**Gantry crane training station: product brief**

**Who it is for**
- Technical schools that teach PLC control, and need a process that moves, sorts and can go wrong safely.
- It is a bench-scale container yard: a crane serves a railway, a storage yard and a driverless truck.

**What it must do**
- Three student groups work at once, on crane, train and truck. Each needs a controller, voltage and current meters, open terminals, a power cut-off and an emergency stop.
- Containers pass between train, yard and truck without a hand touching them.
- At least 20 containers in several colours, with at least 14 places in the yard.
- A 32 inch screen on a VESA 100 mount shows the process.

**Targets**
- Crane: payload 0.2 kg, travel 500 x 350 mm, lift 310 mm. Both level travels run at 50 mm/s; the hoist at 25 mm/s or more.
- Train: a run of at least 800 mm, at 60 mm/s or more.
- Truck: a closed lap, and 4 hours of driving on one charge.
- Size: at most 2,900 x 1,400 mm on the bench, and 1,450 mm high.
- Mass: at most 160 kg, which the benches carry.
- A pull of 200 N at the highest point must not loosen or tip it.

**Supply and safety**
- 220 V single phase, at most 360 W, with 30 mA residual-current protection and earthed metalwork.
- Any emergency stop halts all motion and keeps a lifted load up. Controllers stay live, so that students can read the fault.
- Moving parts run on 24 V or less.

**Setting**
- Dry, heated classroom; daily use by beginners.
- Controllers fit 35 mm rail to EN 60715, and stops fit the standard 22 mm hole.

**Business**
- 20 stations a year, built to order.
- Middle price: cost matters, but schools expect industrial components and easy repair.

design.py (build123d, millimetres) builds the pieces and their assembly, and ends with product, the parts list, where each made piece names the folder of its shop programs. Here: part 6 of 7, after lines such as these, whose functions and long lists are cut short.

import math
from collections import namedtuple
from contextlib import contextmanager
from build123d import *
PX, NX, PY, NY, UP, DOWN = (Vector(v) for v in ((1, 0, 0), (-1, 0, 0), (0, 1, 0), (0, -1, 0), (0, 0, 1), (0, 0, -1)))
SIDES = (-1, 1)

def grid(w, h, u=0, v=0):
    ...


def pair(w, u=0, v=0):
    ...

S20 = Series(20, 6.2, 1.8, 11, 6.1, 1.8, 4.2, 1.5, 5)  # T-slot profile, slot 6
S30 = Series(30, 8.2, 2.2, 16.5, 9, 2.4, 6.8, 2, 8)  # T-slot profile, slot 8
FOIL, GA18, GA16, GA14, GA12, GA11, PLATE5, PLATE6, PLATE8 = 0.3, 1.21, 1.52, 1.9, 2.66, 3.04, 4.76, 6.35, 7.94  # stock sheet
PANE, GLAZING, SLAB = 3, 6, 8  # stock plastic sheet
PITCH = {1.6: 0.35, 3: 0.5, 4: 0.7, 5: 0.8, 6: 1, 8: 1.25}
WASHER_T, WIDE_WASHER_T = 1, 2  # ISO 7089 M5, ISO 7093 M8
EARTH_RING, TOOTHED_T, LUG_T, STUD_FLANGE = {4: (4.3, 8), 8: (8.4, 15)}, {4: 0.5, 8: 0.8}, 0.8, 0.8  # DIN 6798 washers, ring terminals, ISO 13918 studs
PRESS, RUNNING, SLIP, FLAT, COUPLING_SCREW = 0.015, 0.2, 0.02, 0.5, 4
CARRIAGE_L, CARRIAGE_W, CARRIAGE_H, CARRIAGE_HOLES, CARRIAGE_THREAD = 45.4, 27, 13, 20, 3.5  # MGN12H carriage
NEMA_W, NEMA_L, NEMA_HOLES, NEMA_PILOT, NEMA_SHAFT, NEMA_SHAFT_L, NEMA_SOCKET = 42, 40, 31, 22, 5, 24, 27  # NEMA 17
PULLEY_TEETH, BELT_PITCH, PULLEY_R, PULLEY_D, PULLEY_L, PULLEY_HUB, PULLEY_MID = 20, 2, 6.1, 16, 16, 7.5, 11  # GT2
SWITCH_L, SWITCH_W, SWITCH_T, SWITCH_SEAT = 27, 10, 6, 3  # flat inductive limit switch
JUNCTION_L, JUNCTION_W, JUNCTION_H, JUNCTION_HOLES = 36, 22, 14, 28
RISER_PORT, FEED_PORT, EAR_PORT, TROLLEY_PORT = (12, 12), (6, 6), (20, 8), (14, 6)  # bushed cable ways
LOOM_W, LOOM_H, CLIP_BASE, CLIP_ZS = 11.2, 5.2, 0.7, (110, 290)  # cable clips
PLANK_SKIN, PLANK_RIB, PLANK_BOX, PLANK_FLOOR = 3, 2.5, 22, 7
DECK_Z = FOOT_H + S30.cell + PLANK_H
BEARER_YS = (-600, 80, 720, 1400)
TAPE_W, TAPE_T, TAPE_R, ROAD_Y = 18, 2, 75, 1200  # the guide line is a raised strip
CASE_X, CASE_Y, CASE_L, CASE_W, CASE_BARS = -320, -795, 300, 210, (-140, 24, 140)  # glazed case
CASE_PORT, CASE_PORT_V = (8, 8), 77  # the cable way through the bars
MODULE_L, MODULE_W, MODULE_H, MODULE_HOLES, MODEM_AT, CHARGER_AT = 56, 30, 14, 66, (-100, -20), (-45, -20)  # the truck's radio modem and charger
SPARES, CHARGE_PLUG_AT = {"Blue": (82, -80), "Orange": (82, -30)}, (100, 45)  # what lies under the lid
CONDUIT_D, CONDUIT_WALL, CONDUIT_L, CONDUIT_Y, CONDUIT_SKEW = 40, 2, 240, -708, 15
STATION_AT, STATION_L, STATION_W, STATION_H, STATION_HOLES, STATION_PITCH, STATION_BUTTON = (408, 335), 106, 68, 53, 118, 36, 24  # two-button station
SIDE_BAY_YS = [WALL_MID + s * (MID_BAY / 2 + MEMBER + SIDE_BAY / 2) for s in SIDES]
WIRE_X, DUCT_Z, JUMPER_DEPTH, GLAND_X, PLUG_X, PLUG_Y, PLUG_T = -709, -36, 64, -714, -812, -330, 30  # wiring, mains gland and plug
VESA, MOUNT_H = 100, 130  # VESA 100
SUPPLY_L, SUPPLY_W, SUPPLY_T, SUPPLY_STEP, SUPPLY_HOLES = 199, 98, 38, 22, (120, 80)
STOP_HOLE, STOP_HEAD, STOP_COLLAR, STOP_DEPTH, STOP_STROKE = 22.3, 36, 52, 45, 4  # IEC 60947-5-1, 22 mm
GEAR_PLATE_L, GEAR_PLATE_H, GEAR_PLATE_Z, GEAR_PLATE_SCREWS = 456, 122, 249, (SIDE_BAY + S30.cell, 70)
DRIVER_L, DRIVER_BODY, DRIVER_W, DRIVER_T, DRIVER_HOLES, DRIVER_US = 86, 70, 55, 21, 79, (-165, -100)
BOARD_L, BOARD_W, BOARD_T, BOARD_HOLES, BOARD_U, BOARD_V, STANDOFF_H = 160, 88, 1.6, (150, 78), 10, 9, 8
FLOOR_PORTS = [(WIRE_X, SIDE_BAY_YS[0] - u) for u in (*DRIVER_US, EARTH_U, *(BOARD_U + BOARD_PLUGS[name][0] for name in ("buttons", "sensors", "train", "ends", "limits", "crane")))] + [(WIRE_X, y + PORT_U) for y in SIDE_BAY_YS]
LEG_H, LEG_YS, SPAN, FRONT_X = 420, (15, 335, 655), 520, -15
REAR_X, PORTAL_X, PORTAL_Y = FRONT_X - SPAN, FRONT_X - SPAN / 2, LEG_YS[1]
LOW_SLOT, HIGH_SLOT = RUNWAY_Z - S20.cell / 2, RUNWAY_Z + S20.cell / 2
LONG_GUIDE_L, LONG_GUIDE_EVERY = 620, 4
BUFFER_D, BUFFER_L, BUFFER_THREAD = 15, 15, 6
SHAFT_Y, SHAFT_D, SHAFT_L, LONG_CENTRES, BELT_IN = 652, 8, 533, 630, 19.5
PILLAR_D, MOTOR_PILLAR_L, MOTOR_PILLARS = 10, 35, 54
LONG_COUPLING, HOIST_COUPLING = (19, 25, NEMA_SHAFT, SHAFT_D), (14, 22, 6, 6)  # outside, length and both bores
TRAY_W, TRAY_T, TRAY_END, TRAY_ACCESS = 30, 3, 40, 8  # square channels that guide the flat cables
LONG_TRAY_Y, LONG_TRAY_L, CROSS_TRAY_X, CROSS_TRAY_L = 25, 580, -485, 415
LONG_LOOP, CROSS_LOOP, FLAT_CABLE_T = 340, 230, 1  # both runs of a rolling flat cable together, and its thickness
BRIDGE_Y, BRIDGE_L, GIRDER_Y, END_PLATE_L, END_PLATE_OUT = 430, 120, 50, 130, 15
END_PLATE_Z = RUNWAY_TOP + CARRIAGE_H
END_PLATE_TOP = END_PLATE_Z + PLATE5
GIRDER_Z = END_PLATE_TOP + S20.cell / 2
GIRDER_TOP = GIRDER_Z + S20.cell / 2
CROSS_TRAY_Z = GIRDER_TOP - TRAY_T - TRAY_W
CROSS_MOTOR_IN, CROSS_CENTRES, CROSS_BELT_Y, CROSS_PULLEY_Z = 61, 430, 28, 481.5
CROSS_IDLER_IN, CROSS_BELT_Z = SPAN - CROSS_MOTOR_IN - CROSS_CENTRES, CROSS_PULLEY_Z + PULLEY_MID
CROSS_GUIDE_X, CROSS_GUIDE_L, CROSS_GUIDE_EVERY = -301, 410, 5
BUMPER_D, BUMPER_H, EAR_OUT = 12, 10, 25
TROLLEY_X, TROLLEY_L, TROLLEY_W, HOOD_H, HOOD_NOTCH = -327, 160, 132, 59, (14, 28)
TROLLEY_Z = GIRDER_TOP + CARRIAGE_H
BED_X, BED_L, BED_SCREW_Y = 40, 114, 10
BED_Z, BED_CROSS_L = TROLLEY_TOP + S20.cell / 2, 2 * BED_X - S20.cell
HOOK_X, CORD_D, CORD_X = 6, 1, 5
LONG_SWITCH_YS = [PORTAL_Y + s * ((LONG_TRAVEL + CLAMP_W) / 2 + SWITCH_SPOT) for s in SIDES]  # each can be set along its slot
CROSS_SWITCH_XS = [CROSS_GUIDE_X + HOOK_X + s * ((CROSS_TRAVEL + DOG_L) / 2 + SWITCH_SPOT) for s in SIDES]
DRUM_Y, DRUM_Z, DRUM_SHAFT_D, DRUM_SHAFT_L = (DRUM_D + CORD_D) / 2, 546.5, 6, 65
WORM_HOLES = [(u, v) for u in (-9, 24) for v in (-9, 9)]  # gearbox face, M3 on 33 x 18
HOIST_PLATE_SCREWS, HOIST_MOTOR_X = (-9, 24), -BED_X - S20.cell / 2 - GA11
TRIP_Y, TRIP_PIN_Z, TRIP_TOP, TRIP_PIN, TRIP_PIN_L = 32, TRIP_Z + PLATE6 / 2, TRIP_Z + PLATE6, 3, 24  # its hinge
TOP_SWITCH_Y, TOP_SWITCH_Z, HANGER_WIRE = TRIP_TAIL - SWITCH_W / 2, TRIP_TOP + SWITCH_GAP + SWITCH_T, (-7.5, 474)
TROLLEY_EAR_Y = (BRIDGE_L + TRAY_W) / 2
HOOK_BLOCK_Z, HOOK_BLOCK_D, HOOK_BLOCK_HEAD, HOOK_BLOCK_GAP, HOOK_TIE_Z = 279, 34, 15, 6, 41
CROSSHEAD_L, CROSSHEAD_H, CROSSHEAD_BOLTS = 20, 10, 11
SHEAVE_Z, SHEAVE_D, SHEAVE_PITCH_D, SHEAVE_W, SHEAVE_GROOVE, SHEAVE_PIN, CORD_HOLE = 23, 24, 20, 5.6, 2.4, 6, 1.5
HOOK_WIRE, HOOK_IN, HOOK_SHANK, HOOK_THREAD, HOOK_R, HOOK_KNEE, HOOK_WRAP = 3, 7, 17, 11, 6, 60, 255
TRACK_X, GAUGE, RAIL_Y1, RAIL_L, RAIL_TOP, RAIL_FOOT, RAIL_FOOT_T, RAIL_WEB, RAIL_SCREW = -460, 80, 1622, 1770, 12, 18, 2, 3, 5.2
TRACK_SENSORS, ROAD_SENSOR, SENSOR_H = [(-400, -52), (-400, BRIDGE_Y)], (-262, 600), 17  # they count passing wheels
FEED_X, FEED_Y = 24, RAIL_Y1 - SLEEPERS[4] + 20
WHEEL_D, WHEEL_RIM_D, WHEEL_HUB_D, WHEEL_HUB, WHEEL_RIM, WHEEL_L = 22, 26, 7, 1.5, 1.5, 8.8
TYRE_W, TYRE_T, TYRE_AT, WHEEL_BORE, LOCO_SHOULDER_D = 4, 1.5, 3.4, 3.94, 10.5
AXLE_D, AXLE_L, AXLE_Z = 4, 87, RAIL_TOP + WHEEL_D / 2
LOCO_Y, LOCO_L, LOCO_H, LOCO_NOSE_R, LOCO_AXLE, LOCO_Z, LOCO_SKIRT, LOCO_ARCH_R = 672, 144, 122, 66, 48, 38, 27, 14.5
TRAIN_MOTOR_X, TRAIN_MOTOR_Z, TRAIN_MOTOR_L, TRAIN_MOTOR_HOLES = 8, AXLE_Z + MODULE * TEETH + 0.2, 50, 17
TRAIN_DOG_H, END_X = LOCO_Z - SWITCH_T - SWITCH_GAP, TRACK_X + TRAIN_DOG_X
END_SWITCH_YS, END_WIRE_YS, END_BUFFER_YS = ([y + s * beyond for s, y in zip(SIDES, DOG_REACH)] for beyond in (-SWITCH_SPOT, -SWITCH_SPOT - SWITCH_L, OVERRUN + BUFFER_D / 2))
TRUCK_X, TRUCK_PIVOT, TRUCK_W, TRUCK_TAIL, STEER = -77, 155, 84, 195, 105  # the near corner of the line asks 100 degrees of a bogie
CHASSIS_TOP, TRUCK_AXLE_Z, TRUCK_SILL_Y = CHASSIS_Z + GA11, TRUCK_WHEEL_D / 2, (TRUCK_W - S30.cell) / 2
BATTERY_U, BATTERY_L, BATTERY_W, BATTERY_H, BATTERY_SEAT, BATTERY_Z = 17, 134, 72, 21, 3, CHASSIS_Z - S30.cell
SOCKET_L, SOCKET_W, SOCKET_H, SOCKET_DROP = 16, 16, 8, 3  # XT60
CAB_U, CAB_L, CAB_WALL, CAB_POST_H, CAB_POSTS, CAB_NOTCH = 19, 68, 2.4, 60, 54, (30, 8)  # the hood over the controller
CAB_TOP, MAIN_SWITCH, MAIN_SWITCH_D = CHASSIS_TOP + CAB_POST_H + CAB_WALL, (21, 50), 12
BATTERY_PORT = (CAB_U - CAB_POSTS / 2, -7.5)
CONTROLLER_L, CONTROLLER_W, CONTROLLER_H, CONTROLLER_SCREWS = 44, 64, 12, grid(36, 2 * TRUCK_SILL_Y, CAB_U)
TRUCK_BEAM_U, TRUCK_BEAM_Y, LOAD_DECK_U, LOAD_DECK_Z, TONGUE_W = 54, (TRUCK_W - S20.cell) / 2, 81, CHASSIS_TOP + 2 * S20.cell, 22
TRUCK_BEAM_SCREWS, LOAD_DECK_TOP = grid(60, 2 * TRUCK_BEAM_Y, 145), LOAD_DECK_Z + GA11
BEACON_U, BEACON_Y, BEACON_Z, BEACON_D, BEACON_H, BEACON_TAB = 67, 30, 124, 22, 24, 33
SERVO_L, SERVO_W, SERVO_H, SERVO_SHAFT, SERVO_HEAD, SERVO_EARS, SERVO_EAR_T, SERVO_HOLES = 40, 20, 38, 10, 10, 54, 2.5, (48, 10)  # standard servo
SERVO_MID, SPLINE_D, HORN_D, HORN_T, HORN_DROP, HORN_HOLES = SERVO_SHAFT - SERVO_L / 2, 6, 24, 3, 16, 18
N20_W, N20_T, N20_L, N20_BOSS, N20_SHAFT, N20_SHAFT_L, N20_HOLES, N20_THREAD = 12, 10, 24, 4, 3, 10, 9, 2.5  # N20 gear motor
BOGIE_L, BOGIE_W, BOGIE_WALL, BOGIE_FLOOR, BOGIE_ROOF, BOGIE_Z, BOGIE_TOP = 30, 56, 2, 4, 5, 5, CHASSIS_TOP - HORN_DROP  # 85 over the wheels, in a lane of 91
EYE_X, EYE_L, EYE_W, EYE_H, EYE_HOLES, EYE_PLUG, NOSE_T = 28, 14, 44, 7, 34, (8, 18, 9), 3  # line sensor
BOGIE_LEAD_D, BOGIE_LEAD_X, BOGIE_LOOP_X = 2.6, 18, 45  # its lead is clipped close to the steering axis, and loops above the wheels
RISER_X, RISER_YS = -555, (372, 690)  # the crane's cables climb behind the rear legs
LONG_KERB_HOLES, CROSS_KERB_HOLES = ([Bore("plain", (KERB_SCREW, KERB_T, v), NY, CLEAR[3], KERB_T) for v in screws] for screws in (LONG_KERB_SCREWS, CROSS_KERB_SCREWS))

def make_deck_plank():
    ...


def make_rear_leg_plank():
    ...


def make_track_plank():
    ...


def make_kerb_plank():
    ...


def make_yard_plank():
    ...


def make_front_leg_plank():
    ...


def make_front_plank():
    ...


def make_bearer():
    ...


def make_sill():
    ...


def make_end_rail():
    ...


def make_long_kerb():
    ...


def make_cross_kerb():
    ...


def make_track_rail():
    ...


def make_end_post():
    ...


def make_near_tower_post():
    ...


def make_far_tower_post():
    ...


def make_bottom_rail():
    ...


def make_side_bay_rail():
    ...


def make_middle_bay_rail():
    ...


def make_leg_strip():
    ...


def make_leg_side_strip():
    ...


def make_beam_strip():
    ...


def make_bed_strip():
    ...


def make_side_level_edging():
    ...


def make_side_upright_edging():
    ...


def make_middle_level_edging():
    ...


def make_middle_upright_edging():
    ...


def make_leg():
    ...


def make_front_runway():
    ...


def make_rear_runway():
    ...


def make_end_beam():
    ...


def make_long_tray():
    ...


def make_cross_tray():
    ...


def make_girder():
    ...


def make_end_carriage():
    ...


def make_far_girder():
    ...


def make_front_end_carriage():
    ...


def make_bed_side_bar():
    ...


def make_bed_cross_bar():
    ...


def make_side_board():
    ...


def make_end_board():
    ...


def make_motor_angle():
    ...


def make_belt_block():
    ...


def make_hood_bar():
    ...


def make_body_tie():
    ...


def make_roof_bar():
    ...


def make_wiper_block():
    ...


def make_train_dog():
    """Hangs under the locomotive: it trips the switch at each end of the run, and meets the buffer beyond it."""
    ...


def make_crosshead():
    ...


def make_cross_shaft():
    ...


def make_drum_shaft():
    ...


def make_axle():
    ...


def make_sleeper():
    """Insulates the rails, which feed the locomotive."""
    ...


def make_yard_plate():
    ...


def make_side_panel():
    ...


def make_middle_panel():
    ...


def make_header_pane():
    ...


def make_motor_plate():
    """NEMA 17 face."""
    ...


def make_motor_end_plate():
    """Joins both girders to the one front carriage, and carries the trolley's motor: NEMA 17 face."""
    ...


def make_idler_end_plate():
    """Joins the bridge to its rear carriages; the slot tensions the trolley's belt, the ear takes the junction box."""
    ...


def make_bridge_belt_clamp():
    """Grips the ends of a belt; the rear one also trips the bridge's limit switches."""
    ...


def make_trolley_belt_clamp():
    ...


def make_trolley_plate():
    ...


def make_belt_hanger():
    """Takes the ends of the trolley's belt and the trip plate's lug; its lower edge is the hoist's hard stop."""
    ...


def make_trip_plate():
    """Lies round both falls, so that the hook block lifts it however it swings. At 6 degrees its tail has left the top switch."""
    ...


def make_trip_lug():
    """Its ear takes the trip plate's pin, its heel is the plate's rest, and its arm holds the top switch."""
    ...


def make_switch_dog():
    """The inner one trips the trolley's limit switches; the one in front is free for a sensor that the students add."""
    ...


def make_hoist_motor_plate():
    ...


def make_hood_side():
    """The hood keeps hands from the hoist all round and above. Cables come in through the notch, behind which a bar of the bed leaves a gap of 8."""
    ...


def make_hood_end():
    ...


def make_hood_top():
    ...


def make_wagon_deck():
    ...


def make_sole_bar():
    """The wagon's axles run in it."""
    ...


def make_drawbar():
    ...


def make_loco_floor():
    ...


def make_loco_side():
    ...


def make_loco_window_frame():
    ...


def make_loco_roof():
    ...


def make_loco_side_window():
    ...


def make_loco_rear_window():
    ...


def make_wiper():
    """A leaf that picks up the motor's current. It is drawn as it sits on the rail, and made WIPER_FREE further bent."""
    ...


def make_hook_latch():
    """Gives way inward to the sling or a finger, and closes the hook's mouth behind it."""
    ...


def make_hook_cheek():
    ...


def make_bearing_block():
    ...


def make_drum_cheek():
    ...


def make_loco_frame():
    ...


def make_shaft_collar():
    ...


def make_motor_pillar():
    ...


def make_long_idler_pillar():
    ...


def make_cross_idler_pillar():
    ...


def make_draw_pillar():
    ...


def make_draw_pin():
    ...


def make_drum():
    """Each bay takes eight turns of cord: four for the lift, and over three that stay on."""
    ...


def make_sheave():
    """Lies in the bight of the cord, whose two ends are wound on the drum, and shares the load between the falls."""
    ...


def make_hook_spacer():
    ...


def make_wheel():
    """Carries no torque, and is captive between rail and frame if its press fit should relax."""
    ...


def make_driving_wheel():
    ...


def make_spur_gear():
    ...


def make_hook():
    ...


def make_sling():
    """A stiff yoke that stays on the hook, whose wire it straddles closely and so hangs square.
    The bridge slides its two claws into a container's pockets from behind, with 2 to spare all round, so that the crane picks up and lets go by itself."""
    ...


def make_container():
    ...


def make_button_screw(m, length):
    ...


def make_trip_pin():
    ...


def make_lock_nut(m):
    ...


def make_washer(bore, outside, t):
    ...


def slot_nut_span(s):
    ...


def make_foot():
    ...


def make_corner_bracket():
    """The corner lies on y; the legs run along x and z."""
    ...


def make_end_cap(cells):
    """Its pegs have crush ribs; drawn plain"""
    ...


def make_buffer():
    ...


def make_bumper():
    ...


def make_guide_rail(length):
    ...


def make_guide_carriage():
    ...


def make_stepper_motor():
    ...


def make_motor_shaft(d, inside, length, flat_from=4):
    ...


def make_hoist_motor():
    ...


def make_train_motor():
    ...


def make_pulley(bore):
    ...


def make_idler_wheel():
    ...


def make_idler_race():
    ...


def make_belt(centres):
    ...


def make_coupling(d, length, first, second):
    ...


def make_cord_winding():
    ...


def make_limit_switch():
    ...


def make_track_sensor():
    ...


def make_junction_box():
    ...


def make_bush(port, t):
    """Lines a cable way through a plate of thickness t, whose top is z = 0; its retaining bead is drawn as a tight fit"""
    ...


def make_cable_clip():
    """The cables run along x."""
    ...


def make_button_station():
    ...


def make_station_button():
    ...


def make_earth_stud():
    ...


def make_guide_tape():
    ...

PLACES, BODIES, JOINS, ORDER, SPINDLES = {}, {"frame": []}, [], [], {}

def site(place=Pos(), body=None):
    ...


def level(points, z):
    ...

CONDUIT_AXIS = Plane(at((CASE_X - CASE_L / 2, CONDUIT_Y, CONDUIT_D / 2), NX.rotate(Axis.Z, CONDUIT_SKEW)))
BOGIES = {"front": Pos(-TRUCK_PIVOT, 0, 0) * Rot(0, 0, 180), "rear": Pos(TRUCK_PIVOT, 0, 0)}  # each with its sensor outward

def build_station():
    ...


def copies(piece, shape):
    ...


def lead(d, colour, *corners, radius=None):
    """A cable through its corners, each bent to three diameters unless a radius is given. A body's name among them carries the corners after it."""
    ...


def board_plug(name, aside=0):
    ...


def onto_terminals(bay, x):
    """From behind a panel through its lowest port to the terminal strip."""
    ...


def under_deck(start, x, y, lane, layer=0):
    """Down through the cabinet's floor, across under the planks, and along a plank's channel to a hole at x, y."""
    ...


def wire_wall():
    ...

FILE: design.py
def wire_track():
    """The feed wires are soldered to the rails, the wipers and the motor's tags."""
    for s, (x, y), hole, switch in zip(SIDES, TRACK_SENSORS, END_WIRE_YS, END_SWITCH_YS):
        lead(2.5, "black", *under_deck(board_plug("sensors", -1.5 * s), x, y + 5, -20, 2 + s), (x, y + 5, -PLANK_SKIN - 1))
        lead(2, "grey", *under_deck(board_plug("ends", -1.5 * s), END_X + 1.1 * s, hole, -18, 2), (END_X + 1.1 * s, hole, SWITCH_T - 1.2), (END_X + 1.1 * s, switch - s * SWITCH_L / 2, SWITCH_T - 1.2))
    (x, y), port = ROAD_SENSOR, FLOOR_PORTS[-1]
    lead(2.5, "black", (x, y + 5, -PLANK_SKIN - 1), (x, y + 5, -20), (x, BEARER_YS[2] + 40, -20), (x, BEARER_YS[2] + 130, DUCT_Z), (x, port[1], DUCT_Z), (*port, DUCT_Z), *onto_terminals(SIDE_BAY_YS[1], WIRE_X))
    lead(3.5, "grey", *under_deck(board_plug("buttons"), *STATION_AT, -20), (*STATION_AT, 2))
    for s, colour in zip(SIDES, ("red", "black")):
        x, z = TRACK_X + s * FEED_X, PANE + RAIL_FOOT_T + 1.1
        lead(2, colour, *under_deck(board_plug("train", -1.75 * s), x, FEED_Y, -20), (x, FEED_Y, z), (TRACK_X + s * (GAUGE - RAIL_WEB) / 2, FEED_Y, z))
        with site(Pos(TRACK_X, LOCO_Y, 0), "train"):
            x, z, tag = s * GAUGE / 2, TRAIN_MOTOR_Z + 5 * s, TRAIN_MOTOR_X - TRAIN_MOTOR_L - 0.8
            lead(1.5, colour, (x, 0, 22.3), (x, 0, z), *[(-30, 0, z)] * (s > 0), (tag, 20, z), (tag, LOCO_AXLE - 6, z))


def wire_truck():
    """All leads plug in to the controller. A bogie's motors plug in to its sensor board, whose eight-core lead rises in a free loop that lets it steer."""
    low, top, plug, loop = CHASSIS_TOP + 2, CHASSIS_TOP + STANDOFF_H + CONTROLLER_H, BOGIE_Z + EYE_H + EYE_PLUG[2], BOGIE_TOP + 8
    under = lambda u, v: [(u, v, low), (u, v, CHASSIS_TOP + STANDOFF_H)]
    with site(Pos(TRUCK_X, ROAD_Y, 0), "truck"):
        for s, (end, place) in zip(SIDES, BOGIES.items()):
            with site(place):
                board, back, lane = s * CAB_U - TRUCK_PIVOT + 10, SERVO_SHAFT - SERVO_L, SERVO_W / 2 + 2.5
                for v, colour in zip((-7, -4, 4, 7), 2 * ("red", "black")):
                    lead(1.2, colour, f"{end} bogie", (N20_T / 2, v, TRUCK_AXLE_Z), (EYE_X, v, TRUCK_AXLE_Z), (EYE_X, v, plug))
                lead(BOGIE_LEAD_D, "grey", f"{end} bogie", (EYE_X, 0, plug), (EYE_X, 0, plug + 14), (BOGIE_LEAD_X, 0, plug + 28), (BOGIE_LEAD_X, 0, loop), "truck",
                     (BOGIE_LOOP_X, -4, loop), (BOGIE_LOOP_X, lane, low), (board + 6, lane, low), under(board, lane)[1])
                for v, colour in zip((-1.2, 0, 1.2), ("black", "red", "white")):
                    lead(1.1, colour, (back, v, CHASSIS_TOP + 24), (back - 12, v, CHASSIS_TOP + 24), (back - 24, v - lane, low), *under(board, v - lane))
        for s in SIDES:
            v = s * (TONGUE_W / 2 + 2)
            for u, lane, colour in ((BEACON_U - 0.7, 7.5, "red"), (BEACON_U + 0.7, 9, "black")):
                lead(1.2, colour, (u, s * (BEACON_Y - BEACON_D / 2), BEACON_Z + 4), (u, v, BEACON_Z + 4), (u, v, LOAD_DECK_Z - 10), (u, s * lane, low), *under(CAB_U + 10, s * lane))
        lead(1.9, "black", (BEACON_U, -5, LOAD_DECK_TOP - PLANK_SKIN - 1), (BEACON_U, -5, low), *under(CAB_U + 10, -5))
        (u, v), switch = BATTERY_PORT, Vector(CAB_U + MAIN_SWITCH[0], 16 - TRUCK_W / 2, CHASSIS_TOP + MAIN_SWITCH[1])
        lead(2, "red", (u, v - 1, BATTERY_Z), (u, v - 1, switch.Z + 2.5), (switch.X - 2, v - 1, switch.Z + 2.5), switch + Vector(-2, 0, 2.5))
        lead(2, "red", switch + Vector(-3, 0, -2.5), switch + Vector(-3, 12, -2.5), (switch.X - 3, switch.Y + 12, top))
        lead(2, "black", (u, v + 1, BATTERY_Z), (u, v + 1, top + 12), (CAB_U, v + 1, top + 12), (CAB_U, v + 1, top))


def wire_case():
    """24 V and RS-485 come along the bench behind the sill, and through the conduit. The charger's lead lies slack, to be drawn out to the truck."""
    (u, v), (x, y), bench, z = MODEM_AT, FLOOR_PORTS[-2], 2 - DECK_Z, MODULE_H / 2
    mouth, port, end = CONDUIT_AXIS.offset(CONDUIT_L + 35).origin, CASE_Y + CASE_PORT_V, v + MODULE_L / 2
    lead(4, "grey", (CASE_X + u - 9, CASE_Y + end, z), (CASE_X + u - 9, port, S20.cell), (CASE_X - CASE_L / 2 - 35, port, S20.cell), mouth, (mouth.X, mouth.Y, bench),
         (mouth.X, y - 60, bench), (x, y, bench), *onto_terminals(SIDE_BAY_YS[0], x))
    with site(Pos(CASE_X, CASE_Y, 0)):
        (charger, _), (pu, pv), bar = CHARGER_AT, CHARGE_PLUG_AT, CASE_BARS[1]
        lead(2.5, "grey", (u + MODULE_W / 2, v, z), (charger - MODULE_W / 2, v, z))
        slack = [(charger - 9, 26), (u + 2, 26), (u + 2, 41), (charger - 25, 41), (charger - 25, 56), (u + 2, 56), (u + 2, 71), (bar - 50, CASE_PORT_V)]
        lead(2.2, "black", (charger - 9, end, z), *level(slack, 1.2), (bar - 22, CASE_PORT_V, S20.cell), (bar + 22, CASE_PORT_V, S20.cell), (pu, CASE_PORT_V, SOCKET_H / 2), (pu, pv + SOCKET_W / 2, SOCKET_H / 2))


def riser(start, leg, hole, lane, aside, layer=0):
    """Under the deck to the bush behind a rear leg, and up the leg's back through its two clips."""
    x, y = RISER_X + hole[0], RISER_YS[leg - 1] + hole[1]
    clipped = (REAR_X + aside, LEG_YS[leg] + S30.cell / 2 + CLIP_BASE + LOOM_H / 2)
    return [*under_deck(start, x, y, lane, layer), (x, y, 25), (*clipped, CLIP_ZS[0] - 25), (*clipped, CLIP_ZS[1] + 25)]

def wire_crane():
    drivers = [Vector(WIRE_X, SIDE_BAY_YS[0] - u, GEAR_PLATE_Z - DRIVER_BODY / 2) for u in DRIVER_US]
    face, drop = REAR_X + S20.cell / 2, LEG_YS[2] + 20
    socket = Vector(REAR_X - S20.cell / 2 - MOTOR_PILLAR_L - PLATE5 - NEMA_L + 5, SHAFT_Y, HIGH_SLOT - NEMA_SOCKET)
    lead(4, "grey", *riser(drivers[0], 2, (-3, 0), -26, -3.3, 1), (REAR_X - 45, drop, LEG_H - 60), socket + DOWN * 20, socket)
    for s, y in zip(SIDES, LONG_SWITCH_YS):
        x, tail, z = face + 2, y + s * (SWITCH_L / 2 - 2.5), LOW_SLOT + 1.5 * (1 + s)
        in_slot = [(x, drop - 25, z), (face - 3, drop - 45, z), (face - 3, tail + 32, z), (x, tail + 15, z)] * (s < 0)
        lead(2.5, "grey", *riser(board_plug("limits", 1.5 * s), 2, (2.5, 1.5 * s), -26 - 1.4 * s, 2 - 1.5 * s, 2 + s), (x, drop + 1.5 * s, LEG_H - 15), (x, drop + 1.5 * s, z),
             *in_slot, (x, tail, z), (x, tail, HIGH_SLOT - SWITCH_W / 2))

    # What moves is high-flex flat cable, 16 x 0.14 mm2, 20 wide, between the walls of its tray; it bends to 21 and 18 times its thickness.
    ear, y, z, top = REAR_X - EAR_OUT, RISER_YS[0], LEG_H + TRAY_T + FLAT_CABLE_T / 2, END_PLATE_Z - JUNCTION_H / 2
    for d, start, s in ((5, board_plug("crane"), 1), (4, drivers[1], -1)):
        lead(d, "grey", *riser(start, 1, (2.7 * s, 0), -19.5, 2.7 * s), (ear + 2.6 * s, y, LEG_H - 40), (ear + 2.6 * s, y, LEG_H + TRAY_T))
    start, end = y - JUNCTION_L / 2, BRIDGE_Y - JUNCTION_L / 2
    turn = (start + end - LONG_LOOP) / 2
    lead(FLAT_CABLE_T, "grey", (ear, start, z), "bridge", (ear, turn, z), (ear, turn, top), (ear, end, top), radius=(top - z) / 2 - 0.1)
    with site(Pos(0, BRIDGE_Y, 0), "bridge"):
        start, end, over, under = CROSS_GUIDE_X + JUNCTION_L / 2, TROLLEY_X + JUNCTION_L / 2, GIRDER_TOP + 3, END_PLATE_TOP - CLIP_BASE - LOOM_H / 2
        turn, y, z, top = (start + end + CROSS_LOOP) / 2, TROLLEY_EAR_Y, CROSS_TRAY_Z + TRAY_T + FLAT_CABLE_T / 2, TROLLEY_Z - JUNCTION_H / 2
        lead(4.5, "grey", (ear, 5.5, END_PLATE_Z), (ear, 5.5, GIRDER_TOP), (ear, y, z + 8), (CROSS_TRAY_X, y, z + 8), (CROSS_TRAY_X + 40, y, z + 2), (start - JUNCTION_L, y, z + 2))
        lead(FLAT_CABLE_T, "grey", (start, y, z), "trolley", (turn, y, z), (turn, y, top), (end, y, top), radius=(top - z) / 2 - 0.1)
        x, inner, low = FRONT_X - CROSS_MOTOR_IN, S20.cell / 2 + SWITCH_T / 2 - GIRDER_Y, GIRDER_Z - SWITCH_W / 2
        (near, far), drop, z = CROSS_SWITCH_XS, REAR_X + CROSS_IDLER_IN + 17, END_PLATE_Z - NEMA_L + 5
        climb = lambda y, down: [(ear, y, END_PLATE_Z), (ear, y, over), (down, y, over)]
        along_girder = lambda y, down, lane: [*climb(y, down), (down, y, under), (down, lane - GIRDER_Y, under), (far - 60, lane - GIRDER_Y, under)]
        lead(4, "grey", *along_girder(-3, drop, -2), (x, -GIRDER_Y, z), (x, CROSS_BELT_Y - NEMA_SOCKET, z))
        lead(2.5, "grey", *along_girder(1, drop + 3.5, 3), (far - 35, inner, under), (far - 15, inner, low - 2.5), (far + 4, inner, low - 2.5), (far + SWITCH_L / 2 - 2.5, inner, low))
        lead(2.5, "grey", *climb(-7, near - 24), (near - 24, inner, GIRDER_Z), (near - SWITCH_L / 2, inner, GIRDER_Z))
        with site(Pos(TROLLEY_X, 0, 0), "trolley"):
            z, bed = BED_Z + 15, BED_L / 2 - S20.cell
            rise = lambda u: [(u, TROLLEY_EAR_Y, TROLLEY_Z), (u, TROLLEY_EAR_Y, z)]
            lead(3, "grey", *rise(-4), (-4, bed + 8, z), (-BED_X, bed + 8, DRUM_Z + 13), (-BED_X, -54, DRUM_Z + 13), (HOIST_MOTOR_X - 2, -54, DRUM_Z + 4.8))
            x, low = HOOK_X + HANGER_WIRE[0], HANGER_WIRE[1]
            lead(2, "grey", *rise(4), (4, bed - 4, z), (4, bed - 4, BED_Z), (4, DRUM_Y + 1, BED_Z), (4, DRUM_Y + 1, TROLLEY_Z - 5), (x, 9, low + 12), (x, 9, low),
                 (x, TRIP_Y - 5, low), (x, TOP_SWITCH_Y - SWITCH_W / 2, TOP_SWITCH_Z - SWITCH_T / 2))
            r, z = SHEAVE_PITCH_D / 2, HOOK_BLOCK_Z + SHEAVE_Z
            knee = r * math.tan(math.pi / 8)
            for s in SIDES:  # the two falls of one cord, which meet under the sheave
                x = HOOK_X + s * CORD_X
                lead(CORD_D, "white", (x, 0, DRUM_Z), (x, 0, TROLLEY_Z), "hook", *[(HOOK_X + s * u, 0, z - v) for u, v in ((r, -1), (r, knee), (knee, r), (0, r))], radius=r - 0.05)


# ================================================================ parts list
PROFILE, CONDUCTOR = ("aluminium 6063-T6", "anodised aluminium"), ("nickel silver", "nickel")
MACHINED, SHEET, BARE_SHEET = ("aluminium 6061-T6", "anodised aluminium"), ("aluminium 5052-H32", "anodised aluminium"), ("aluminium 5052-H32", "aluminium")
STAINLESS, SHAFTING, STEEL = ("stainless steel 304", "stainless steel"), ("stainless steel 303", "stainless steel"), ("mild steel S235", "zinc steel")
SPRING_STEEL = ("stainless spring steel 301", "stainless steel")
STRIP, ACETAL, GREY_ACETAL = ("PVC", "black plastic"), ("acetal (POM)", "black plastic"), ("acetal (POM)", "#9a9a86 plastic")
CLEAR_PANE, WHITE_PANE = ("acrylic", "clear"), ("acrylic", "white plastic")
SMOKED_PANE, CONDUIT, NYLON, GREY_PRINT = ("acrylic", "#3c4442 plastic"), ("PVC", "#c4d2d2 plastic"), ("PA12", "black plastic"), ("PETG", "#666a66 plastic")
BRASS, BRONZE, LAMINATE = ("brass C360", "brass"), ("phosphor bronze", "bronze"), ("FR4", "green plastic")
CONTAINER_COLOURS = {"Red": "#b3202c", "Blue": "#1c2668", "Orange": "#e0902e", "Green": "#24503f", "Lime": "#7f9c48", "Yellow": "#d2d62c"}
STANDARDS = {"Cap": "ISO4762", "Button": "ISO7380", "Countersunk": "ISO10642", "Set": "ISO4026"}


def made(piece, stock, **more):
    return {piece: {"folder": piece.lower().replace(" ", "_"), "material": stock[0], "finish": stock[1], **more}}


def bought(piece, name, material, finish, grams, threads=None, **more):
    return {piece: {"bought": name, "material": material, "finish": finish, "grams": grams, **({"threads": threads} if threads else {}), **more}}


def thread(m, start, end, male=False, pitch=None):
    return {"male": male, "d": m, "pitch": pitch or PITCH[m], "from": list(start), "to": list(end)}


def taps(m, z0, z1, points=((0, 0),), **more):
    return [thread(m, (u, v, z0), (u, v, z1), **more) for u, v in points]


def hub_taps(d, bores):
    return [thread(3, (0, d / 2, z), (0, bore / 2, z)) for z, bore in bores]


def coupling_taps(d, length, first, second):
    return hub_taps(d, [(COUPLING_SCREW, first), (length - COUPLING_SCREW, second)])


def fasteners():
    parts = {}
    for piece in PLACES:
        words = piece.split()
        if words[0] in STANDARDS and words[1] == "screw":
            parts[piece] = {"bought": f"{STANDARDS[words[0]]} {words[2]}"}
        elif words[0] in ("Nut", "Washer"):
            parts[piece] = {"bought": ("ISO4032 " if words[0] == "Nut" else "ISO7089 ") + words[1]}
        elif words[-1] == "ring":
            parts[piece] = {"bought": f"BEARING {words[1]}"}
        elif words[0] == "Slot":
            s = S20 if words[2] == "20" else S30
            parts |= bought(piece, f"T-slot nut {words[3]} for slot {s.slot:.0f}" + ", with points that cut through the coat" * (words[3] != "M3"), "mild steel S235", "zinc steel", 2 if s is S20 else 7, taps(int(words[3][1:]), *slot_nut_span(s)))
    return parts


STEPPER = "stepper motor NEMA 17, 40 mm, 1.8 deg, 1.2 A, 0.4 N m"
HOIST_MOTOR = "worm gear motor JGY-370, 24 V 3 W, 25 rpm, 0.6 N m, stall 1.2 N m, self-locking, with Hall encoder 5 to 24 V"
TRAIN_MOTOR = "gear motor 25GA-370, 24 V 3 W, 60 rpm, 0.2 N m"
TRUCK_MOTOR = "gear motor GA12-N20, 6 V 1 W, 298:1, 50 rpm, 0.06 N m, stall 0.25 N m"
ROAD_WHEEL = "robot wheel 60 x 12 with rubber tyre, 3 mm D bore"
SERVO = "standard servo, 6 V, metal gears, two ball bearings, 270 deg, stall 1 N m, with 24 mm disc horn"
BATTERY = "NiMH battery 7.2 V 4 Ah in a screw-on case, with 5 A fuse and XT60 charging socket"
MONITOR, METER = "32 inch LCD monitor with built-in computer and serial port, 220 V 60 W, VESA 100", "moving-coil panel meter 66 x 36, snap-in"
BREAKER, SUPPLY = "two-pole residual-current circuit breaker 220 V 6 A 30 mA", "enclosed power supply S-100-24, 220 V to 24 V 100 W, fused"
PLC, TERMINALS = "PLC FX1N-40MT-D, 24 V 15 W, 24 inputs, 16 transistor outputs, RS-485 (FX1N-485-BD)", "barrier terminal strip, 30 poles, 15 A, with cover"
STOP, IDLER = "emergency stop switch 22 mm, twist release, NC 10 A", "GT2 idler pulley with ball bearings, bore 5"
STATION, CORD = "control station with two push buttons, NO, 24 V 3 A", "braided polyester cord 1 mm, 300 N"
RUNWAY_GUIDE, GIRDER_GUIDE = (f"linear guide MGN12H, rail {length} mm" for length in (LONG_GUIDE_L, CROSS_GUIDE_L))
BOUGHT = {
    **bought("Foot", "nylon machine foot 40 x 25 with M8 stud", "PA6", "black plastic", 45, taps(8, 0, 8, male=True)),
    **bought("Corner bracket", "die-cast corner bracket 2028", "aluminium A380", "aluminium", 14),
    **bought("End cap 20x40", "profile end cap 20 x 40", "PA6", "black plastic", 2),
    **bought("End cap 20x20", "profile end cap 20 x 20", "PA6", "black plastic", 1),
    **bought("Buffer", "rubber buffer 15 x 15 with M5 insert", "rubber", "black rubber", 6, taps(5, 0, BUFFER_THREAD)),
    **bought("Bumper", "rubber bumper 12 x 10 with steel washer", "rubber", "black rubber", 2),
    **bought("Nylon screw M3x8", "nylon button head screw M3 x 8", "PA6", "white plastic", 0.1, taps(3, 0, -8, male=True)),
    **bought("Runway guide", RUNWAY_GUIDE, "bearing steel 100Cr6", "steel", 403),
    **bought("Bridge carriage", RUNWAY_GUIDE, "bearing steel 100Cr6", "steel", 54, taps(3, CARRIAGE_H, CARRIAGE_H - CARRIAGE_THREAD, grid(CARRIAGE_HOLES, CARRIAGE_HOLES))),
    **bought("Girder guide", GIRDER_GUIDE, "bearing steel 100Cr6", "steel", 267),
    **bought("Trolley carriage", GIRDER_GUIDE, "bearing steel 100Cr6", "steel", 54, taps(3, CARRIAGE_H, CARRIAGE_H - CARRIAGE_THREAD, grid(CARRIAGE_HOLES, CARRIAGE_HOLES))),
    **bought("Stepper motor", STEPPER, "mild steel S235", "black paint", 272, taps(3, 0, -4.5, grid(NEMA_HOLES, NEMA_HOLES))),
    **bought("Stepper shaft", STEPPER, "steel C45", "steel", 8),
    **bought("Hoist motor", HOIST_MOTOR, "zinc", "dark grey paint", 160, taps(3, 0, -6, WORM_HOLES)),
    **bought("Hoist motor shaft", HOIST_MOTOR, "steel C45", "steel", 10),
    **bought("Train motor", TRAIN_MOTOR, "mild steel S235", "zinc steel", 85, taps(3, 0, -6, pair(TRAIN_MOTOR_HOLES))),
    **bought("Train motor shaft", TRAIN_MOTOR, "steel C45", "steel", 3),
    **bought("Shaft pulley", "GT2 pulley, 20 teeth, bore 8", "aluminium 6061-T6", "aluminium", 5, hub_taps(PULLEY_D, [(PULLEY_HUB / 2, SHAFT_D)])),
    **bought("Motor pulley", "GT2 pulley, 20 teeth, bore 5", "aluminium 6061-T6", "aluminium", 6, hub_taps(PULLEY_D, [(PULLEY_HUB / 2, NEMA_SHAFT)])),
    **bought("Idler wheel", IDLER, "aluminium 6061-T6", "aluminium", 4),
    **bought("Idler race", IDLER, "bearing steel 100Cr6", "steel", 1.5),
    **bought("Bridge belt", "GT2 timing belt, 6 wide, cut 1300 long", "rubber", "black rubber", 10),
    **bought("Trolley belt", "GT2 timing belt, 6 wide, cut 900 long", "rubber", "black rubber", 7, flexible=True),
    **bought("Shaft coupling", "jaw coupling 19 x 25, bores 5 and 8", "aluminium 6061-T6", "aluminium", 16, coupling_taps(*LONG_COUPLING)),
    **bought("Drum coupling", "jaw coupling 14 x 22, bores 6", "aluminium 6061-T6", "aluminium", 7, coupling_taps(*HOIST_COUPLING)),
    **bought("Cord winding", CORD, "PET", "white plastic", 0.5),
    **bought("Limit switch", "flat inductive proximity sensor 24 V, NPN, normally closed, 3 mm", "PBT-GF30", "black plastic", 4),
    **bought("Top switch", "flat inductive proximity sensor 24 V, NPN, normally open, 3 mm", "PBT-GF30", "black plastic", 4),
    **bought("Trip pin", "dowel pin 3 x 24, oversize", "stainless steel 303", "stainless steel", 1.3),
    **bought("Button station", STATION, "PC", "grey plastic", 170),
    **bought("Station button", STATION, "PA6", "green plastic", 4),
    **bought("Track sensor", "reflective photoelectric sensor 24 V, NPN", "PBT-GF30", "black plastic", 6),
    **bought("Junction box", "keyed plug-in distribution connector, 16 poles, 3 A, with strain relief", "PA6", "dark grey plastic", 12, taps(3, 0, -7, pair(JUNCTION_HOLES))),
    **bought("Grommet", "rubber grommet for a 12 mm hole", "rubber", "grey rubber", 0.3),
    **bought("Riser bush", "rubber sleeve grommet 12 x 3", "rubber", "grey rubber", 0.2),
    **bought("Feed bush", "rubber sleeve grommet 6 x 3", "rubber", "grey rubber", 0.1),
    **bought("Loco bush", "rubber sleeve grommet 6 x 6", "rubber", "grey rubber", 0.15),
    **bought("Bridge bush", "oval rubber sleeve grommet 20 x 8", "rubber", "grey rubber", 0.4),
    **bought("Trolley bush", "oval rubber sleeve grommet 14 x 6", "rubber", "grey rubber", 0.2),
    **bought("Wide washer M8", "large washer ISO 7093, 8.4 x 24 x 2", "mild steel S235", "zinc steel", 6.2),
    **bought("Toothed washer M4", "toothed lock washer DIN 6798 A4.3", "spring steel", "zinc steel", 0.15),
    **bought("Toothed washer M8", "toothed lock washer DIN 6798 A8.4", "spring steel", "zinc steel", 0.75),
    **bought("Cable clip", "self-adhesive cable clip 19 x 19", "PA6", "grey plastic", 0.5),
    **bought("Feeder saddle", "twin cable saddle for 6.5 mm cords, M5", "PA6", "grey plastic", 1.5),
    **bought("Mains plug", "three-pin mains plug 250 V 10 A with 30 mA residual-current breaker, on its 3G1.0 cord", "PC", "black plastic", 110),
    **bought("Gland nut", "gland lock nut M12 x 1.5", "PA6", "grey plastic", 1, taps(12, 0, 5, pitch=1.5)),
    **bought("Monitor", MONITOR, "ABS", "#1e1e26 plastic", 6500, taps(4, 0, 10, grid(VESA, VESA))),
    **bought("Monitor speaker bar", MONITOR, "aluminium 5052-H32", "aluminium", 80),
    **bought("Meter", METER, "ABS", "black plastic", 50),
    **bought("Meter dial", METER, "PC", "#d5d8e0 plastic", 2),
    **bought("Breaker", BREAKER, "PA6", "#dcdcd4 plastic", 200),
    **bought("Breaker toggle", BREAKER, "PA6", "black plastic", 3),
    **bought("Supply chassis", SUPPLY, "aluminium 5052-H32", "#6f7468 paint", 400, taps(3, 0, 6, grid(*SUPPLY_HOLES))),
    **bought("Supply transformer", SUPPLY, "PBT-GF30", "#d8c520 plastic", 130),
    **bought("Supply cover", SUPPLY, "steel DC01", "zinc steel", 90),
    **bought("DIN rail", "DIN rail EN 60715 35 x 7.5, 128 long", "steel DC01", "zinc steel", 45),
    **bought("PLC", PLC, "ABS", "#d9dcd0 plastic", 640),
    **bought("PLC window", PLC, "PC", "#20202a plastic", 10),
    **bought("Terminal strip", TERMINALS, "PA6", "black plastic", 220),
    **bought("Terminal cover", TERMINALS, "PC", "#aab0a8 plastic", 5),
    **bought("Stop switch", STOP, "PA6", "#c9c22c plastic", 40, taps(22, 0, -STOP_DEPTH, male=True, pitch=1)),
    **bought("Stop button", STOP, "PA6", "#b3202c plastic", 12),
    **bought("Stop nut", "ring nut M22 x 1", "PA6", "black plastic", 2, taps(22, 0, 7, pitch=1)),
    **bought("Stop collar", "yellow backing washer 52 x 22", "PC", "#d6cf2c plastic", 2),
    **bought("Stepper driver", "stepper driver DM422, 24 V 2.2 A", "aluminium 6061-T6", "black paint", 115),
    **bought("Mains block", "keyed plug-in mains distribution connector L N PE, one in and three out, 250 V 16 A, with inlet fuse T6.3 A", "PA6", "grey plastic", 45),
    **bought("Cord grip", "cord grip bar 130 long with rubber jaws, for cables of 2 to 5 mm", "PA6", "grey plastic", 18),
    **bought("Earth lug M4", "earth ring terminal M4", "copper", "tin", 0.25),
    **bought("Earth lug M8", "earth ring terminal M8", "copper", "tin", 0.85),
    **bought("Earth stud", "capacitor-discharge weld stud ISO 13918 PT M4 x 8", "stainless steel 304", "stainless steel", 0.9, taps(4, STUD_FLANGE, STUD_FLANGE + 8, male=True)),
    **bought("Standoff", "hexagon standoff M3 x 8, male and female", "brass C360", "brass", 2, taps(3, 0, -5, male=True) + taps(3, STANDOFF_H, 2)),
    **bought("Guide tape", "self-adhesive vinyl strip 18 x 2", "PVC", "black plastic", 230),
    **bought("Knob", "knob 11 mm with M3 insert", "PA6", "black plastic", 1, taps(3, 0, 6)),
    **bought("Tyre", "rubber traction tyre 22 x 19 x 4", "rubber", "black rubber", 0.45),
    **bought("Truck wheel", ROAD_WHEEL, "ABS", "black plastic", 14),
    **bought("Truck motor", TRUCK_MOTOR, "mild steel S235", "zinc steel", 9, taps(1.6, 0, -N20_THREAD, pair(N20_HOLES))),
    **bought("Truck motor shaft", TRUCK_MOTOR, "steel C45", "steel", 1),
    **bought("Steering servo", SERVO, "PA6", "black plastic", 55),
    **bought("Servo horn", SERVO, "aluminium 6061-T6", "aluminium", 5, taps(3, -HORN_DROP, HORN_T - HORN_DROP, pair(HORN_HOLES))),
    **bought("Line sensor", "five-channel reflective line sensor 5 V, addressable I2C, with through sockets for two motors", "PBT-GF30", "#8c2a30 plastic", 6, taps(3, EYE_H, 1.5, [(0, s * EYE_HOLES / 2) for s in SIDES])),
    **bought("Truck controller", "robot controller 6 to 12 V, with four 1.2 A motor outputs, two 6 V servo outputs and 2.4 GHz radio", "FR4", "green plastic", 30),
    **bought("Battery", BATTERY, "ABS", "#16161e plastic", 380),
    **bought("Charge socket", BATTERY, "PA6", "#d2622c plastic", 4),
    **bought("Beacon", "miniature LED beacon 5 V 0.2 W, with M3 insert", "PC", "white plastic", 8, taps(3, 0, 6)),
    **bought("Load sensor", "reflective photoelectric sensor 5 V, NPN", "PBT-GF30", "black plastic", 6),
    **bought("Main switch", "latching push switch 12 mm, 12 V 5 A", "PA6", "black plastic", 5, taps(MAIN_SWITCH_D, 0, -16, male=True, pitch=0.75)),
    **bought("Main switch nut", "panel nut M12 x 0.75", "PA6", "black plastic", 0.3, taps(MAIN_SWITCH_D, 0, 3, pitch=0.75)),
    **bought("Hood standoff", "hexagon standoff M3 x 60, male and female", "brass C360", "brass", 13, taps(3, 0, -5, male=True) + taps(3, CAB_POST_H, CAB_POST_H - 6)),
    **bought("Case bush", "rubber sleeve grommet 8 x 20", "rubber", "grey rubber", 0.5),
    **bought("Radio modem", "2.4 GHz radio modem with RS-485, 24 V 1 W", "ABS", "#8a948c plastic", 25),
    **bought("Charger", "charger module for six NiMH cells, 24 V in, 0.8 A", "ABS", "#8a948c plastic", 30),
    **bought("Charge plug", "XT60 plug", "PA6", "#d2622c plastic", 4),
    **bought("Conduit clip", "one-hole conduit clip 40 mm", "steel DC01", "zinc steel", 16),
    **bought("Truck tyre", ROAD_WHEEL, "rubber", "black rubber", 8),
    "Mains gland": {"bought": "GLAND M12"},
    "Lock nut M5": {"bought": "ISO7040 M5"},
}
MADE = {
    **made("Deck plank", PROFILE),
    **made("Rear leg plank", PROFILE),
    **made("Track plank", PROFILE),
    **made("Kerb plank", PROFILE),
    **made("Yard plank", PROFILE),
    **made("Front leg plank", PROFILE),
    **made("Bearer", PROFILE),
    **made("Sill", PROFILE),
    **made("End rail", PROFILE),
    **made("Long kerb", PROFILE),
    **made("Cross kerb", PROFILE),
    **made("Track rail", CONDUCTOR),
    **made("Case side", PROFILE),
    **made("Case bar", PROFILE),
    **made("End post", PROFILE),
    **made("Near tower post", PROFILE),
    **made("Far tower post", PROFILE),
    **made("Bottom rail", PROFILE),
    **made("Side bay rail", PROFILE),
    **made("Middle bay rail", PROFILE),
    **made("Header post", PROFILE),
    **made("Header rail", PROFILE),
    **made("Cabinet post", PROFILE),
    **made("Cabinet rail", PROFILE),
    **made("Cabinet tie", PROFILE),
    **made("End post strip", STRIP),
    **made("Tower post strip", STRIP),
    **made("Bottom rail strip", STRIP),
    **made("Side bay strip", STRIP),
    **made("Middle bay strip", STRIP),
    **made("Leg strip", STRIP),
    **made("Leg side strip", STRIP),
    **made("Beam strip", STRIP),
    **made("Bed strip", STRIP),
    **made("Side level edging", STRIP),
    **made("Side upright edging", STRIP),
    **made("Middle level edging", STRIP),
    **made("Middle upright edging", STRIP),
    **made("Leg", PROFILE),
    **made("Front runway", PROFILE),
    **made("Rear runway", PROFILE),
    **made("End beam", PROFILE),
    **made("Long tray", PROFILE),
    **made("Cross tray", PROFILE),
    **made("Girder", PROFILE),
    **made("End carriage", PROFILE),
    **made("Bed side bar", PROFILE),
    **made("Bed cross bar", PROFILE),
    **made("Side board", PROFILE),
    **made("End board", PROFILE),
    **made("Motor angle", PROFILE),
    **made("Belt block", MACHINED),
    **made("Hood bar", MACHINED),
    **made("Body tie", MACHINED),
    **made("Roof bar", MACHINED),
    **made("Wiper block", ACETAL),
    **made("Ladder foot", MACHINED),
    **made("Handrail", SHAFTING),
    **made("Rung", SHAFTING),
    **made("Baluster", SHAFTING),
    **made("Cross shaft", SHAFTING),
    **made("Drum shaft", SHAFTING),
    **made("Axle", SHAFTING),
    **made("Truck bogie", NYLON),
    **made("Sleeper", ACETAL),
    **made("Yard plate", CLEAR_PANE),
    **made("Case lid", CLEAR_PANE),
    **made("Side panel", STAINLESS),
    **made("Middle panel", STAINLESS),
    **made("Header pane", WHITE_PANE),
    **made("Cabinet pane", CLEAR_PANE),
    **made("Cabinet floor", SHEET),
    **made("Side cover", SHEET),
    **made("Middle cover", SHEET),
    **made("Monitor mount", STEEL),
    **made("Breaker strap", STEEL),
    **made("Gear plate", BARE_SHEET),
    **made("Relay board", LAMINATE),
    **made("Motor plate", MACHINED),
    **made("Motor end plate", MACHINED),
    **made("Idler end plate", MACHINED),
    **made("Bridge belt clamp", STEEL),
    **made("Trolley belt clamp", STEEL),
    **made("Trolley plate", MACHINED),
    **made("Belt hanger", STEEL),
    **made("Switch dog", STEEL),
    **made("Hoist motor plate", MACHINED),
    **made("Hood end", CLEAR_PANE),
    **made("Ladder brace", STAINLESS),
    **made("Stile", SHAFTING),
    **made("Wagon deck", SHEET),
    **made("Sole bar", ACETAL),
    **made("Truck chassis", MACHINED),
    **made("Drawbar", STEEL),
    **made("Loco floor", STEEL),
    **made("Loco side", MACHINED),
    **made("Loco roof", SHEET),
    **made("Loco side window", CLEAR_PANE),
    **made("Loco rear window", SMOKED_PANE),
    **made("Wiper", BRONZE, flexible=True),
    **made("Bearing block", MACHINED),
    **made("Drum cheek", MACHINED),
    **made("Loco frame", MACHINED),
    **made("Shaft collar", BRASS),
    **made("Motor pillar", MACHINED),
    **made("Long idler pillar", MACHINED),
    **made("Cross idler pillar", MACHINED),
    **made("Draw pillar", MACHINED),
    **made("Drum", MACHINED),
    **made("Wheel", GREY_ACETAL),
    **made("Driving wheel", ACETAL),
    **made("Spur gear", BRASS),
    **made("Hook", STAINLESS, threads=taps(3, 0, -HOOK_THREAD, male=True)),
    **made("Sling", STAINLESS),
    **made("Hook latch", SPRING_STEEL, flexible=True),
    **made("Trip plate", STEEL),
    **made("Trip lug", MACHINED),
    **made("Train dog", STEEL),
    **made("Draw pin", BRASS),
    **made("Front plank", PROFILE),
    **made("Truck sill", PROFILE),
    **made("Truck beam", PROFILE),
    **made("Load deck", MACHINED),
    **made("Beacon bracket", SHEET),
    **made("Guard rail", STAINLESS),
    **made("Truck hood", GREY_PRINT),
    **made("Hook cheek", STAINLESS),
    **made("Hook spacer", SHAFTING),
    **made("Sheave", BRASS),
    **made("Crosshead", SHAFTING, threads=taps(HOOK_WIRE, 0, CROSSHEAD_H)),
    **made("Hood side", CLEAR_PANE),
    **made("Hood top", CLEAR_PANE),
    **made("Far girder", PROFILE),
    **made("Front end carriage", PROFILE),
    **made("Loco window frame", SHEET),
    **made("Header back rail", PROFILE),
    **made("Header back post", PROFILE),
    **made("Header tie", PROFILE),
    **made("Header end pane", WHITE_PANE),
    **made("Header roof", WHITE_PANE),
    **made("Case port bar", PROFILE),
    **made("Case pane", CLEAR_PANE),
    **made("Lid spigot", CLEAR_PANE),
    **made("Conduit", CONDUIT),
    **{f"{colour} container": {"folder": "container", "material": "PETG", "finish": f"{code} plastic"} for colour, code in CONTAINER_COLOURS.items()},
}

if __name__ == "__main__":
    build_station()
    wire_wall()
    wire_track()
    wire_truck()
    wire_case()
    wire_crane()
    container = make_container()
    assembly = Compound(children=[
        *copies("Bearer", make_bearer()),  # Bearer
        *copies("Foot", make_foot()),  # Foot
        *copies("Toothed washer M8", make_washer(*EARTH_RING[8], TOOTHED_T[8])),  # Toothed washer M8
        *copies("Earth lug M8", make_washer(*EARTH_RING[8], LUG_T)),  # Earth lug M8
        *copies("Rear leg plank", make_rear_leg_plank()),  # Rear leg plank
        *copies("Track plank", make_track_plank()),  # Track plank
        *copies("Kerb plank", make_kerb_plank()),  # Kerb plank
        *copies("Yard plank", make_yard_plank()),  # Yard plank
        *copies("Deck plank", make_deck_plank()),  # Deck plank
        *copies("Front leg plank", make_front_leg_plank()),  # Front leg plank
        *copies("Front plank", make_front_plank()),  # Front plank
        *copies("End rail", make_end_rail()),  # End rail
        *copies("Guide tape", make_guide_tape()),  # Guide tape
        *copies("Riser bush", make_bush(RISER_PORT, PLANK_SKIN)),  # Riser bush
        *copies("Feed bush", make_bush(FEED_PORT, PLANK_SKIN)),  # Feed bush
        *copies("Sleeper", make_sleeper()),  # Sleeper
        *copies("Track rail", make_track_rail()),  # Track rail
        *copies("Nylon screw M3x8", make_button_screw(3, 8)),  # Nylon screw M3x8
        *copies("Long kerb", make_long_kerb()),  # Long kerb
        *copies("Cross kerb", make_cross_kerb()),  # Cross kerb
        *copies("Track sensor", make_track_sensor()),  # Track sensor
        *copies("Button station", make_button_station()),  # Button station
        *copies("Station button", make_station_button()),  # Station button
        *copies("Yard plate", make_yard_plate()),  # Yard plate
        *copies("Leg", make_leg()),  # Leg
        *copies("Leg strip", make_leg_strip()),  # Leg strip
        *copies("Leg side strip", make_leg_side_strip()),  # Leg side strip
        *copies("Rear runway", make_rear_runway()),  # Rear runway
        *copies("End beam", make_end_beam()),  # End beam
        *copies("Cross shaft", make_cross_shaft()),  # Cross shaft
        *copies("Shaft pulley", make_pulley(SHAFT_D)),  # Shaft pulley
        *copies("Shaft collar", make_shaft_collar()),  # Shaft collar
        *copies("Bearing block", make_bearing_block()),  # Bearing block
        *copies("Front runway", make_front_runway()),  # Front runway
        *copies("Washer M5", make_washer(5.3, 10, WASHER_T)),  # Washer M5
        *copies("Long idler pillar", make_long_idler_pillar()),  # Long idler pillar
        *copies("Idler race", make_idler_race()),  # Idler race
        *copies("Idler wheel", make_idler_wheel()),  # Idler wheel
        *copies("End cap 20x40", make_end_cap(2)),  # End cap 20x40
        *copies("Corner bracket", make_corner_bracket()),  # Corner bracket
        *copies("Shaft coupling", make_coupling(*LONG_COUPLING)),  # Shaft coupling
        *copies("Motor pillar", make_motor_pillar()),  # Motor pillar
        *copies("Motor plate", make_motor_plate()),  # Motor plate
        *copies("Stepper motor", make_stepper_motor()),  # Stepper motor
        *copies("Stepper shaft", make_motor_shaft(NEMA_SHAFT, 29.9, NEMA_SHAFT_L)),  # Stepper shaft
        *copies("Limit switch", make_limit_switch()),  # Limit switch
        *copies("Long tray", make_long_tray()),  # Long tray
        *copies("Runway guide", make_guide_rail(LONG_GUIDE_L)),  # Runway guide
        *copies("Bridge carriage", make_guide_carriage()),  # Bridge carriage
        *copies("Bumper", make_bumper()),  # Bumper
        *copies("Buffer", make_buffer()),  # Buffer
        *copies("Beam strip", make_beam_strip()),  # Beam strip
        *copies("Cable clip", make_cable_clip()),  # Cable clip
        *copies("Wagon deck", make_wagon_deck()),  # Wagon deck
        *copies("Sole bar", make_sole_bar()),  # Sole bar
        *copies("Axle", make_axle()),  # Axle
        *copies("Wheel", make_wheel()),  # Wheel
        *copies("Side board", make_side_board()),  # Side board
        *copies("End board", make_end_board()),  # End board
        *copies("Body tie", make_body_tie()),  # Body tie
        *copies("Loco floor", make_loco_floor()),  # Loco floor
        *copies("Loco bush", make_bush(FEED_PORT, PLATE6)),  # Loco bush
        *copies("Loco frame", make_loco_frame()),  # Loco frame
        *copies("Spur gear", make_spur_gear()),  # Spur gear
        *copies("Driving wheel", make_driving_wheel()),  # Driving wheel
        *copies("Tyre", make_washer(WHEEL_D - 2 * TYRE_T, WHEEL_D, TYRE_W)),  # Tyre
        *copies("Train motor", make_train_motor()),  # Train motor
        *copies("Train motor shaft", make_motor_shaft(AXLE_D, 14.9, 12)),  # Train motor shaft
        *copies("Motor angle", make_motor_angle()),  # Motor angle
        *copies("Wiper block", make_wiper_block()),  # Wiper block
        *copies("Wiper", make_wiper()),  # Wiper
        *copies("Drawbar", make_drawbar()),  # Drawbar
        *copies("Draw pin", make_draw_pin()),  # Draw pin
        *copies("Train dog", make_train_dog()),  # Train dog
        *copies("Loco roof", make_loco_roof()),  # Loco roof
        *copies("Roof bar", make_roof_bar()),  # Roof bar
        *copies("Loco side", make_loco_side()),  # Loco side
        *copies("Loco side window", make_loco_side_window()),  # Loco side window
        *copies("Loco window frame", make_loco_window_frame()),  # Loco window frame
        *copies("Loco rear window", make_loco_rear_window()),  # Loco rear window
        *copies("Draw pillar", make_draw_pillar()),  # Draw pillar
        *copies("Green container", container),  # Green container
        *copies("Red container", container),  # Red container
        *copies("Blue container", container),  # Blue container
        *copies("Orange container", container),  # Orange container
        *copies("Motor end plate", make_motor_end_plate()),  # Motor end plate
        *copies("Motor pulley", make_pulley(NEMA_SHAFT)),  # Motor pulley
        *copies("Idler end plate", make_idler_end_plate()),  # Idler end plate
        *copies("Bridge bush", make_bush(EAR_PORT, PLATE5)),  # Bridge bush
        *copies("Cross idler pillar", make_cross_idler_pillar()),  # Cross idler pillar
        *copies("Lock nut M5", make_lock_nut(5)),  # Lock nut M5
        *copies("Junction box", make_junction_box()),  # Junction box
        *copies("Girder", make_girder()),  # Girder
        *copies("Far girder", make_far_girder()),  # Far girder
        *copies("End carriage", make_end_carriage()),  # End carriage
        *copies("Front end carriage", make_front_end_carriage()),  # Front end carriage
        *copies("End cap 20x20", make_end_cap(1)),  # End cap 20x20

        *copies("Cross tray", make_cross_tray()),  # Cross tray
        *copies("Girder guide", make_guide_rail(CROSS_GUIDE_L)),  # Girder guide
        *copies("Trolley carriage", make_guide_carriage()),  # Trolley carriage
        *copies("Bridge belt", make_belt(LONG_CENTRES)),  # Bridge belt
        *copies("Belt block", make_belt_block()),  # Belt block
        *copies("Bridge belt clamp", make_bridge_belt_clamp()),  # Bridge belt clamp
        *copies("Trolley plate", make_trolley_plate()),  # Trolley plate
        *copies("Trolley bush", make_bush(TROLLEY_PORT, GA11)),  # Trolley bush
        *copies("Belt hanger", make_belt_hanger()),  # Belt hanger
        *copies("Trip lug", make_trip_lug()),  # Trip lug
        *copies("Top switch", make_limit_switch()),  # Top switch
        *copies("Trip plate", make_trip_plate()),  # Trip plate
        *copies("Trip pin", make_trip_pin()),  # Trip pin
        *copies("Trolley belt clamp", make_trolley_belt_clamp()),  # Trolley belt clamp
        *copies("Switch dog", make_switch_dog()),  # Switch dog
        *copies("Bed side bar", make_bed_side_bar()),  # Bed side bar
        *copies("Bed cross bar", make_bed_cross_bar()),  # Bed cross bar
        *copies("Bed strip", make_bed_strip()),  # Bed strip
        *copies("Drum shaft", make_drum_shaft()),  # Drum shaft
        *copies("Drum", make_drum()),  # Drum
        *copies("Drum cheek", make_drum_cheek()),  # Drum cheek
        *copies("Drum coupling", make_coupling(*HOIST_COUPLING)),  # Drum coupling
        *copies("Hoist motor", make_hoist_motor()),  # Hoist motor
        *copies("Hoist motor shaft", make_motor_shaft(DRUM_SHAFT_D, 17.9, 14)),  # Hoist motor shaft
        *copies("Hoist motor plate", make_hoist_motor_plate()),  # Hoist motor plate
        *copies("Trolley belt", make_belt(CROSS_CENTRES)),  # Trolley belt
        *copies("Cord winding", make_cord_winding()),  # Cord winding
        *copies("Hood bar", make_hood_bar()),  # Hood bar
        *copies("Hood end", make_hood_end()),  # Hood end
        *copies("Hood side", make_hood_side()),  # Hood side
        *copies("Hood top", make_hood_top()),  # Hood top
        *copies("Hook", make_hook()),  # Hook
        *copies("Crosshead", make_crosshead()),  # Crosshead
        *copies("Sheave", make_sheave()),  # Sheave
        *copies("Hook spacer", make_hook_spacer()),  # Hook spacer
        *copies("Hook cheek", make_hook_cheek()),  # Hook cheek
        *copies("Hook latch", make_hook_latch()),  # Hook latch
        *copies("Sling", make_sling()),  # Sling
        *copies("Sill", make_sill()),  # Sill
        *copies("Bottom rail", make_bottom_rail()),  # Bottom rail
        *copies("Near tower post", make_near_tower_post()),  # Near tower post
        *copies("Far tower post", make_far_tower_post()),  # Far tower post
        *copies("Wide washer M8", make_washer(8.4, 24, WIDE_WASHER_T)),  # Wide washer M8
        *copies("End post", make_end_post()),  # End post
        *copies("Middle level edging", make_middle_level_edging()),  # Middle level edging
        *copies("Middle upright edging", make_middle_upright_edging()),  # Middle upright edging
        *copies("Middle panel", make_middle_panel()),  # Middle panel
        *copies("Earth stud", make_earth_stud()),  # Earth stud
        *copies("Middle bay rail", make_middle_bay_rail()),  # Middle bay rail
        *copies("Side level edging", make_side_level_edging()),  # Side level edging
        *copies("Side upright edging", make_side_upright_edging()),  # Side upright edging
        *copies("Side panel", make_side_panel()),  # Side panel
        *copies("Side bay rail", make_side_bay_rail()),  # Side bay rail
        *copies("Header pane", make_header_pane()),  # Header pane
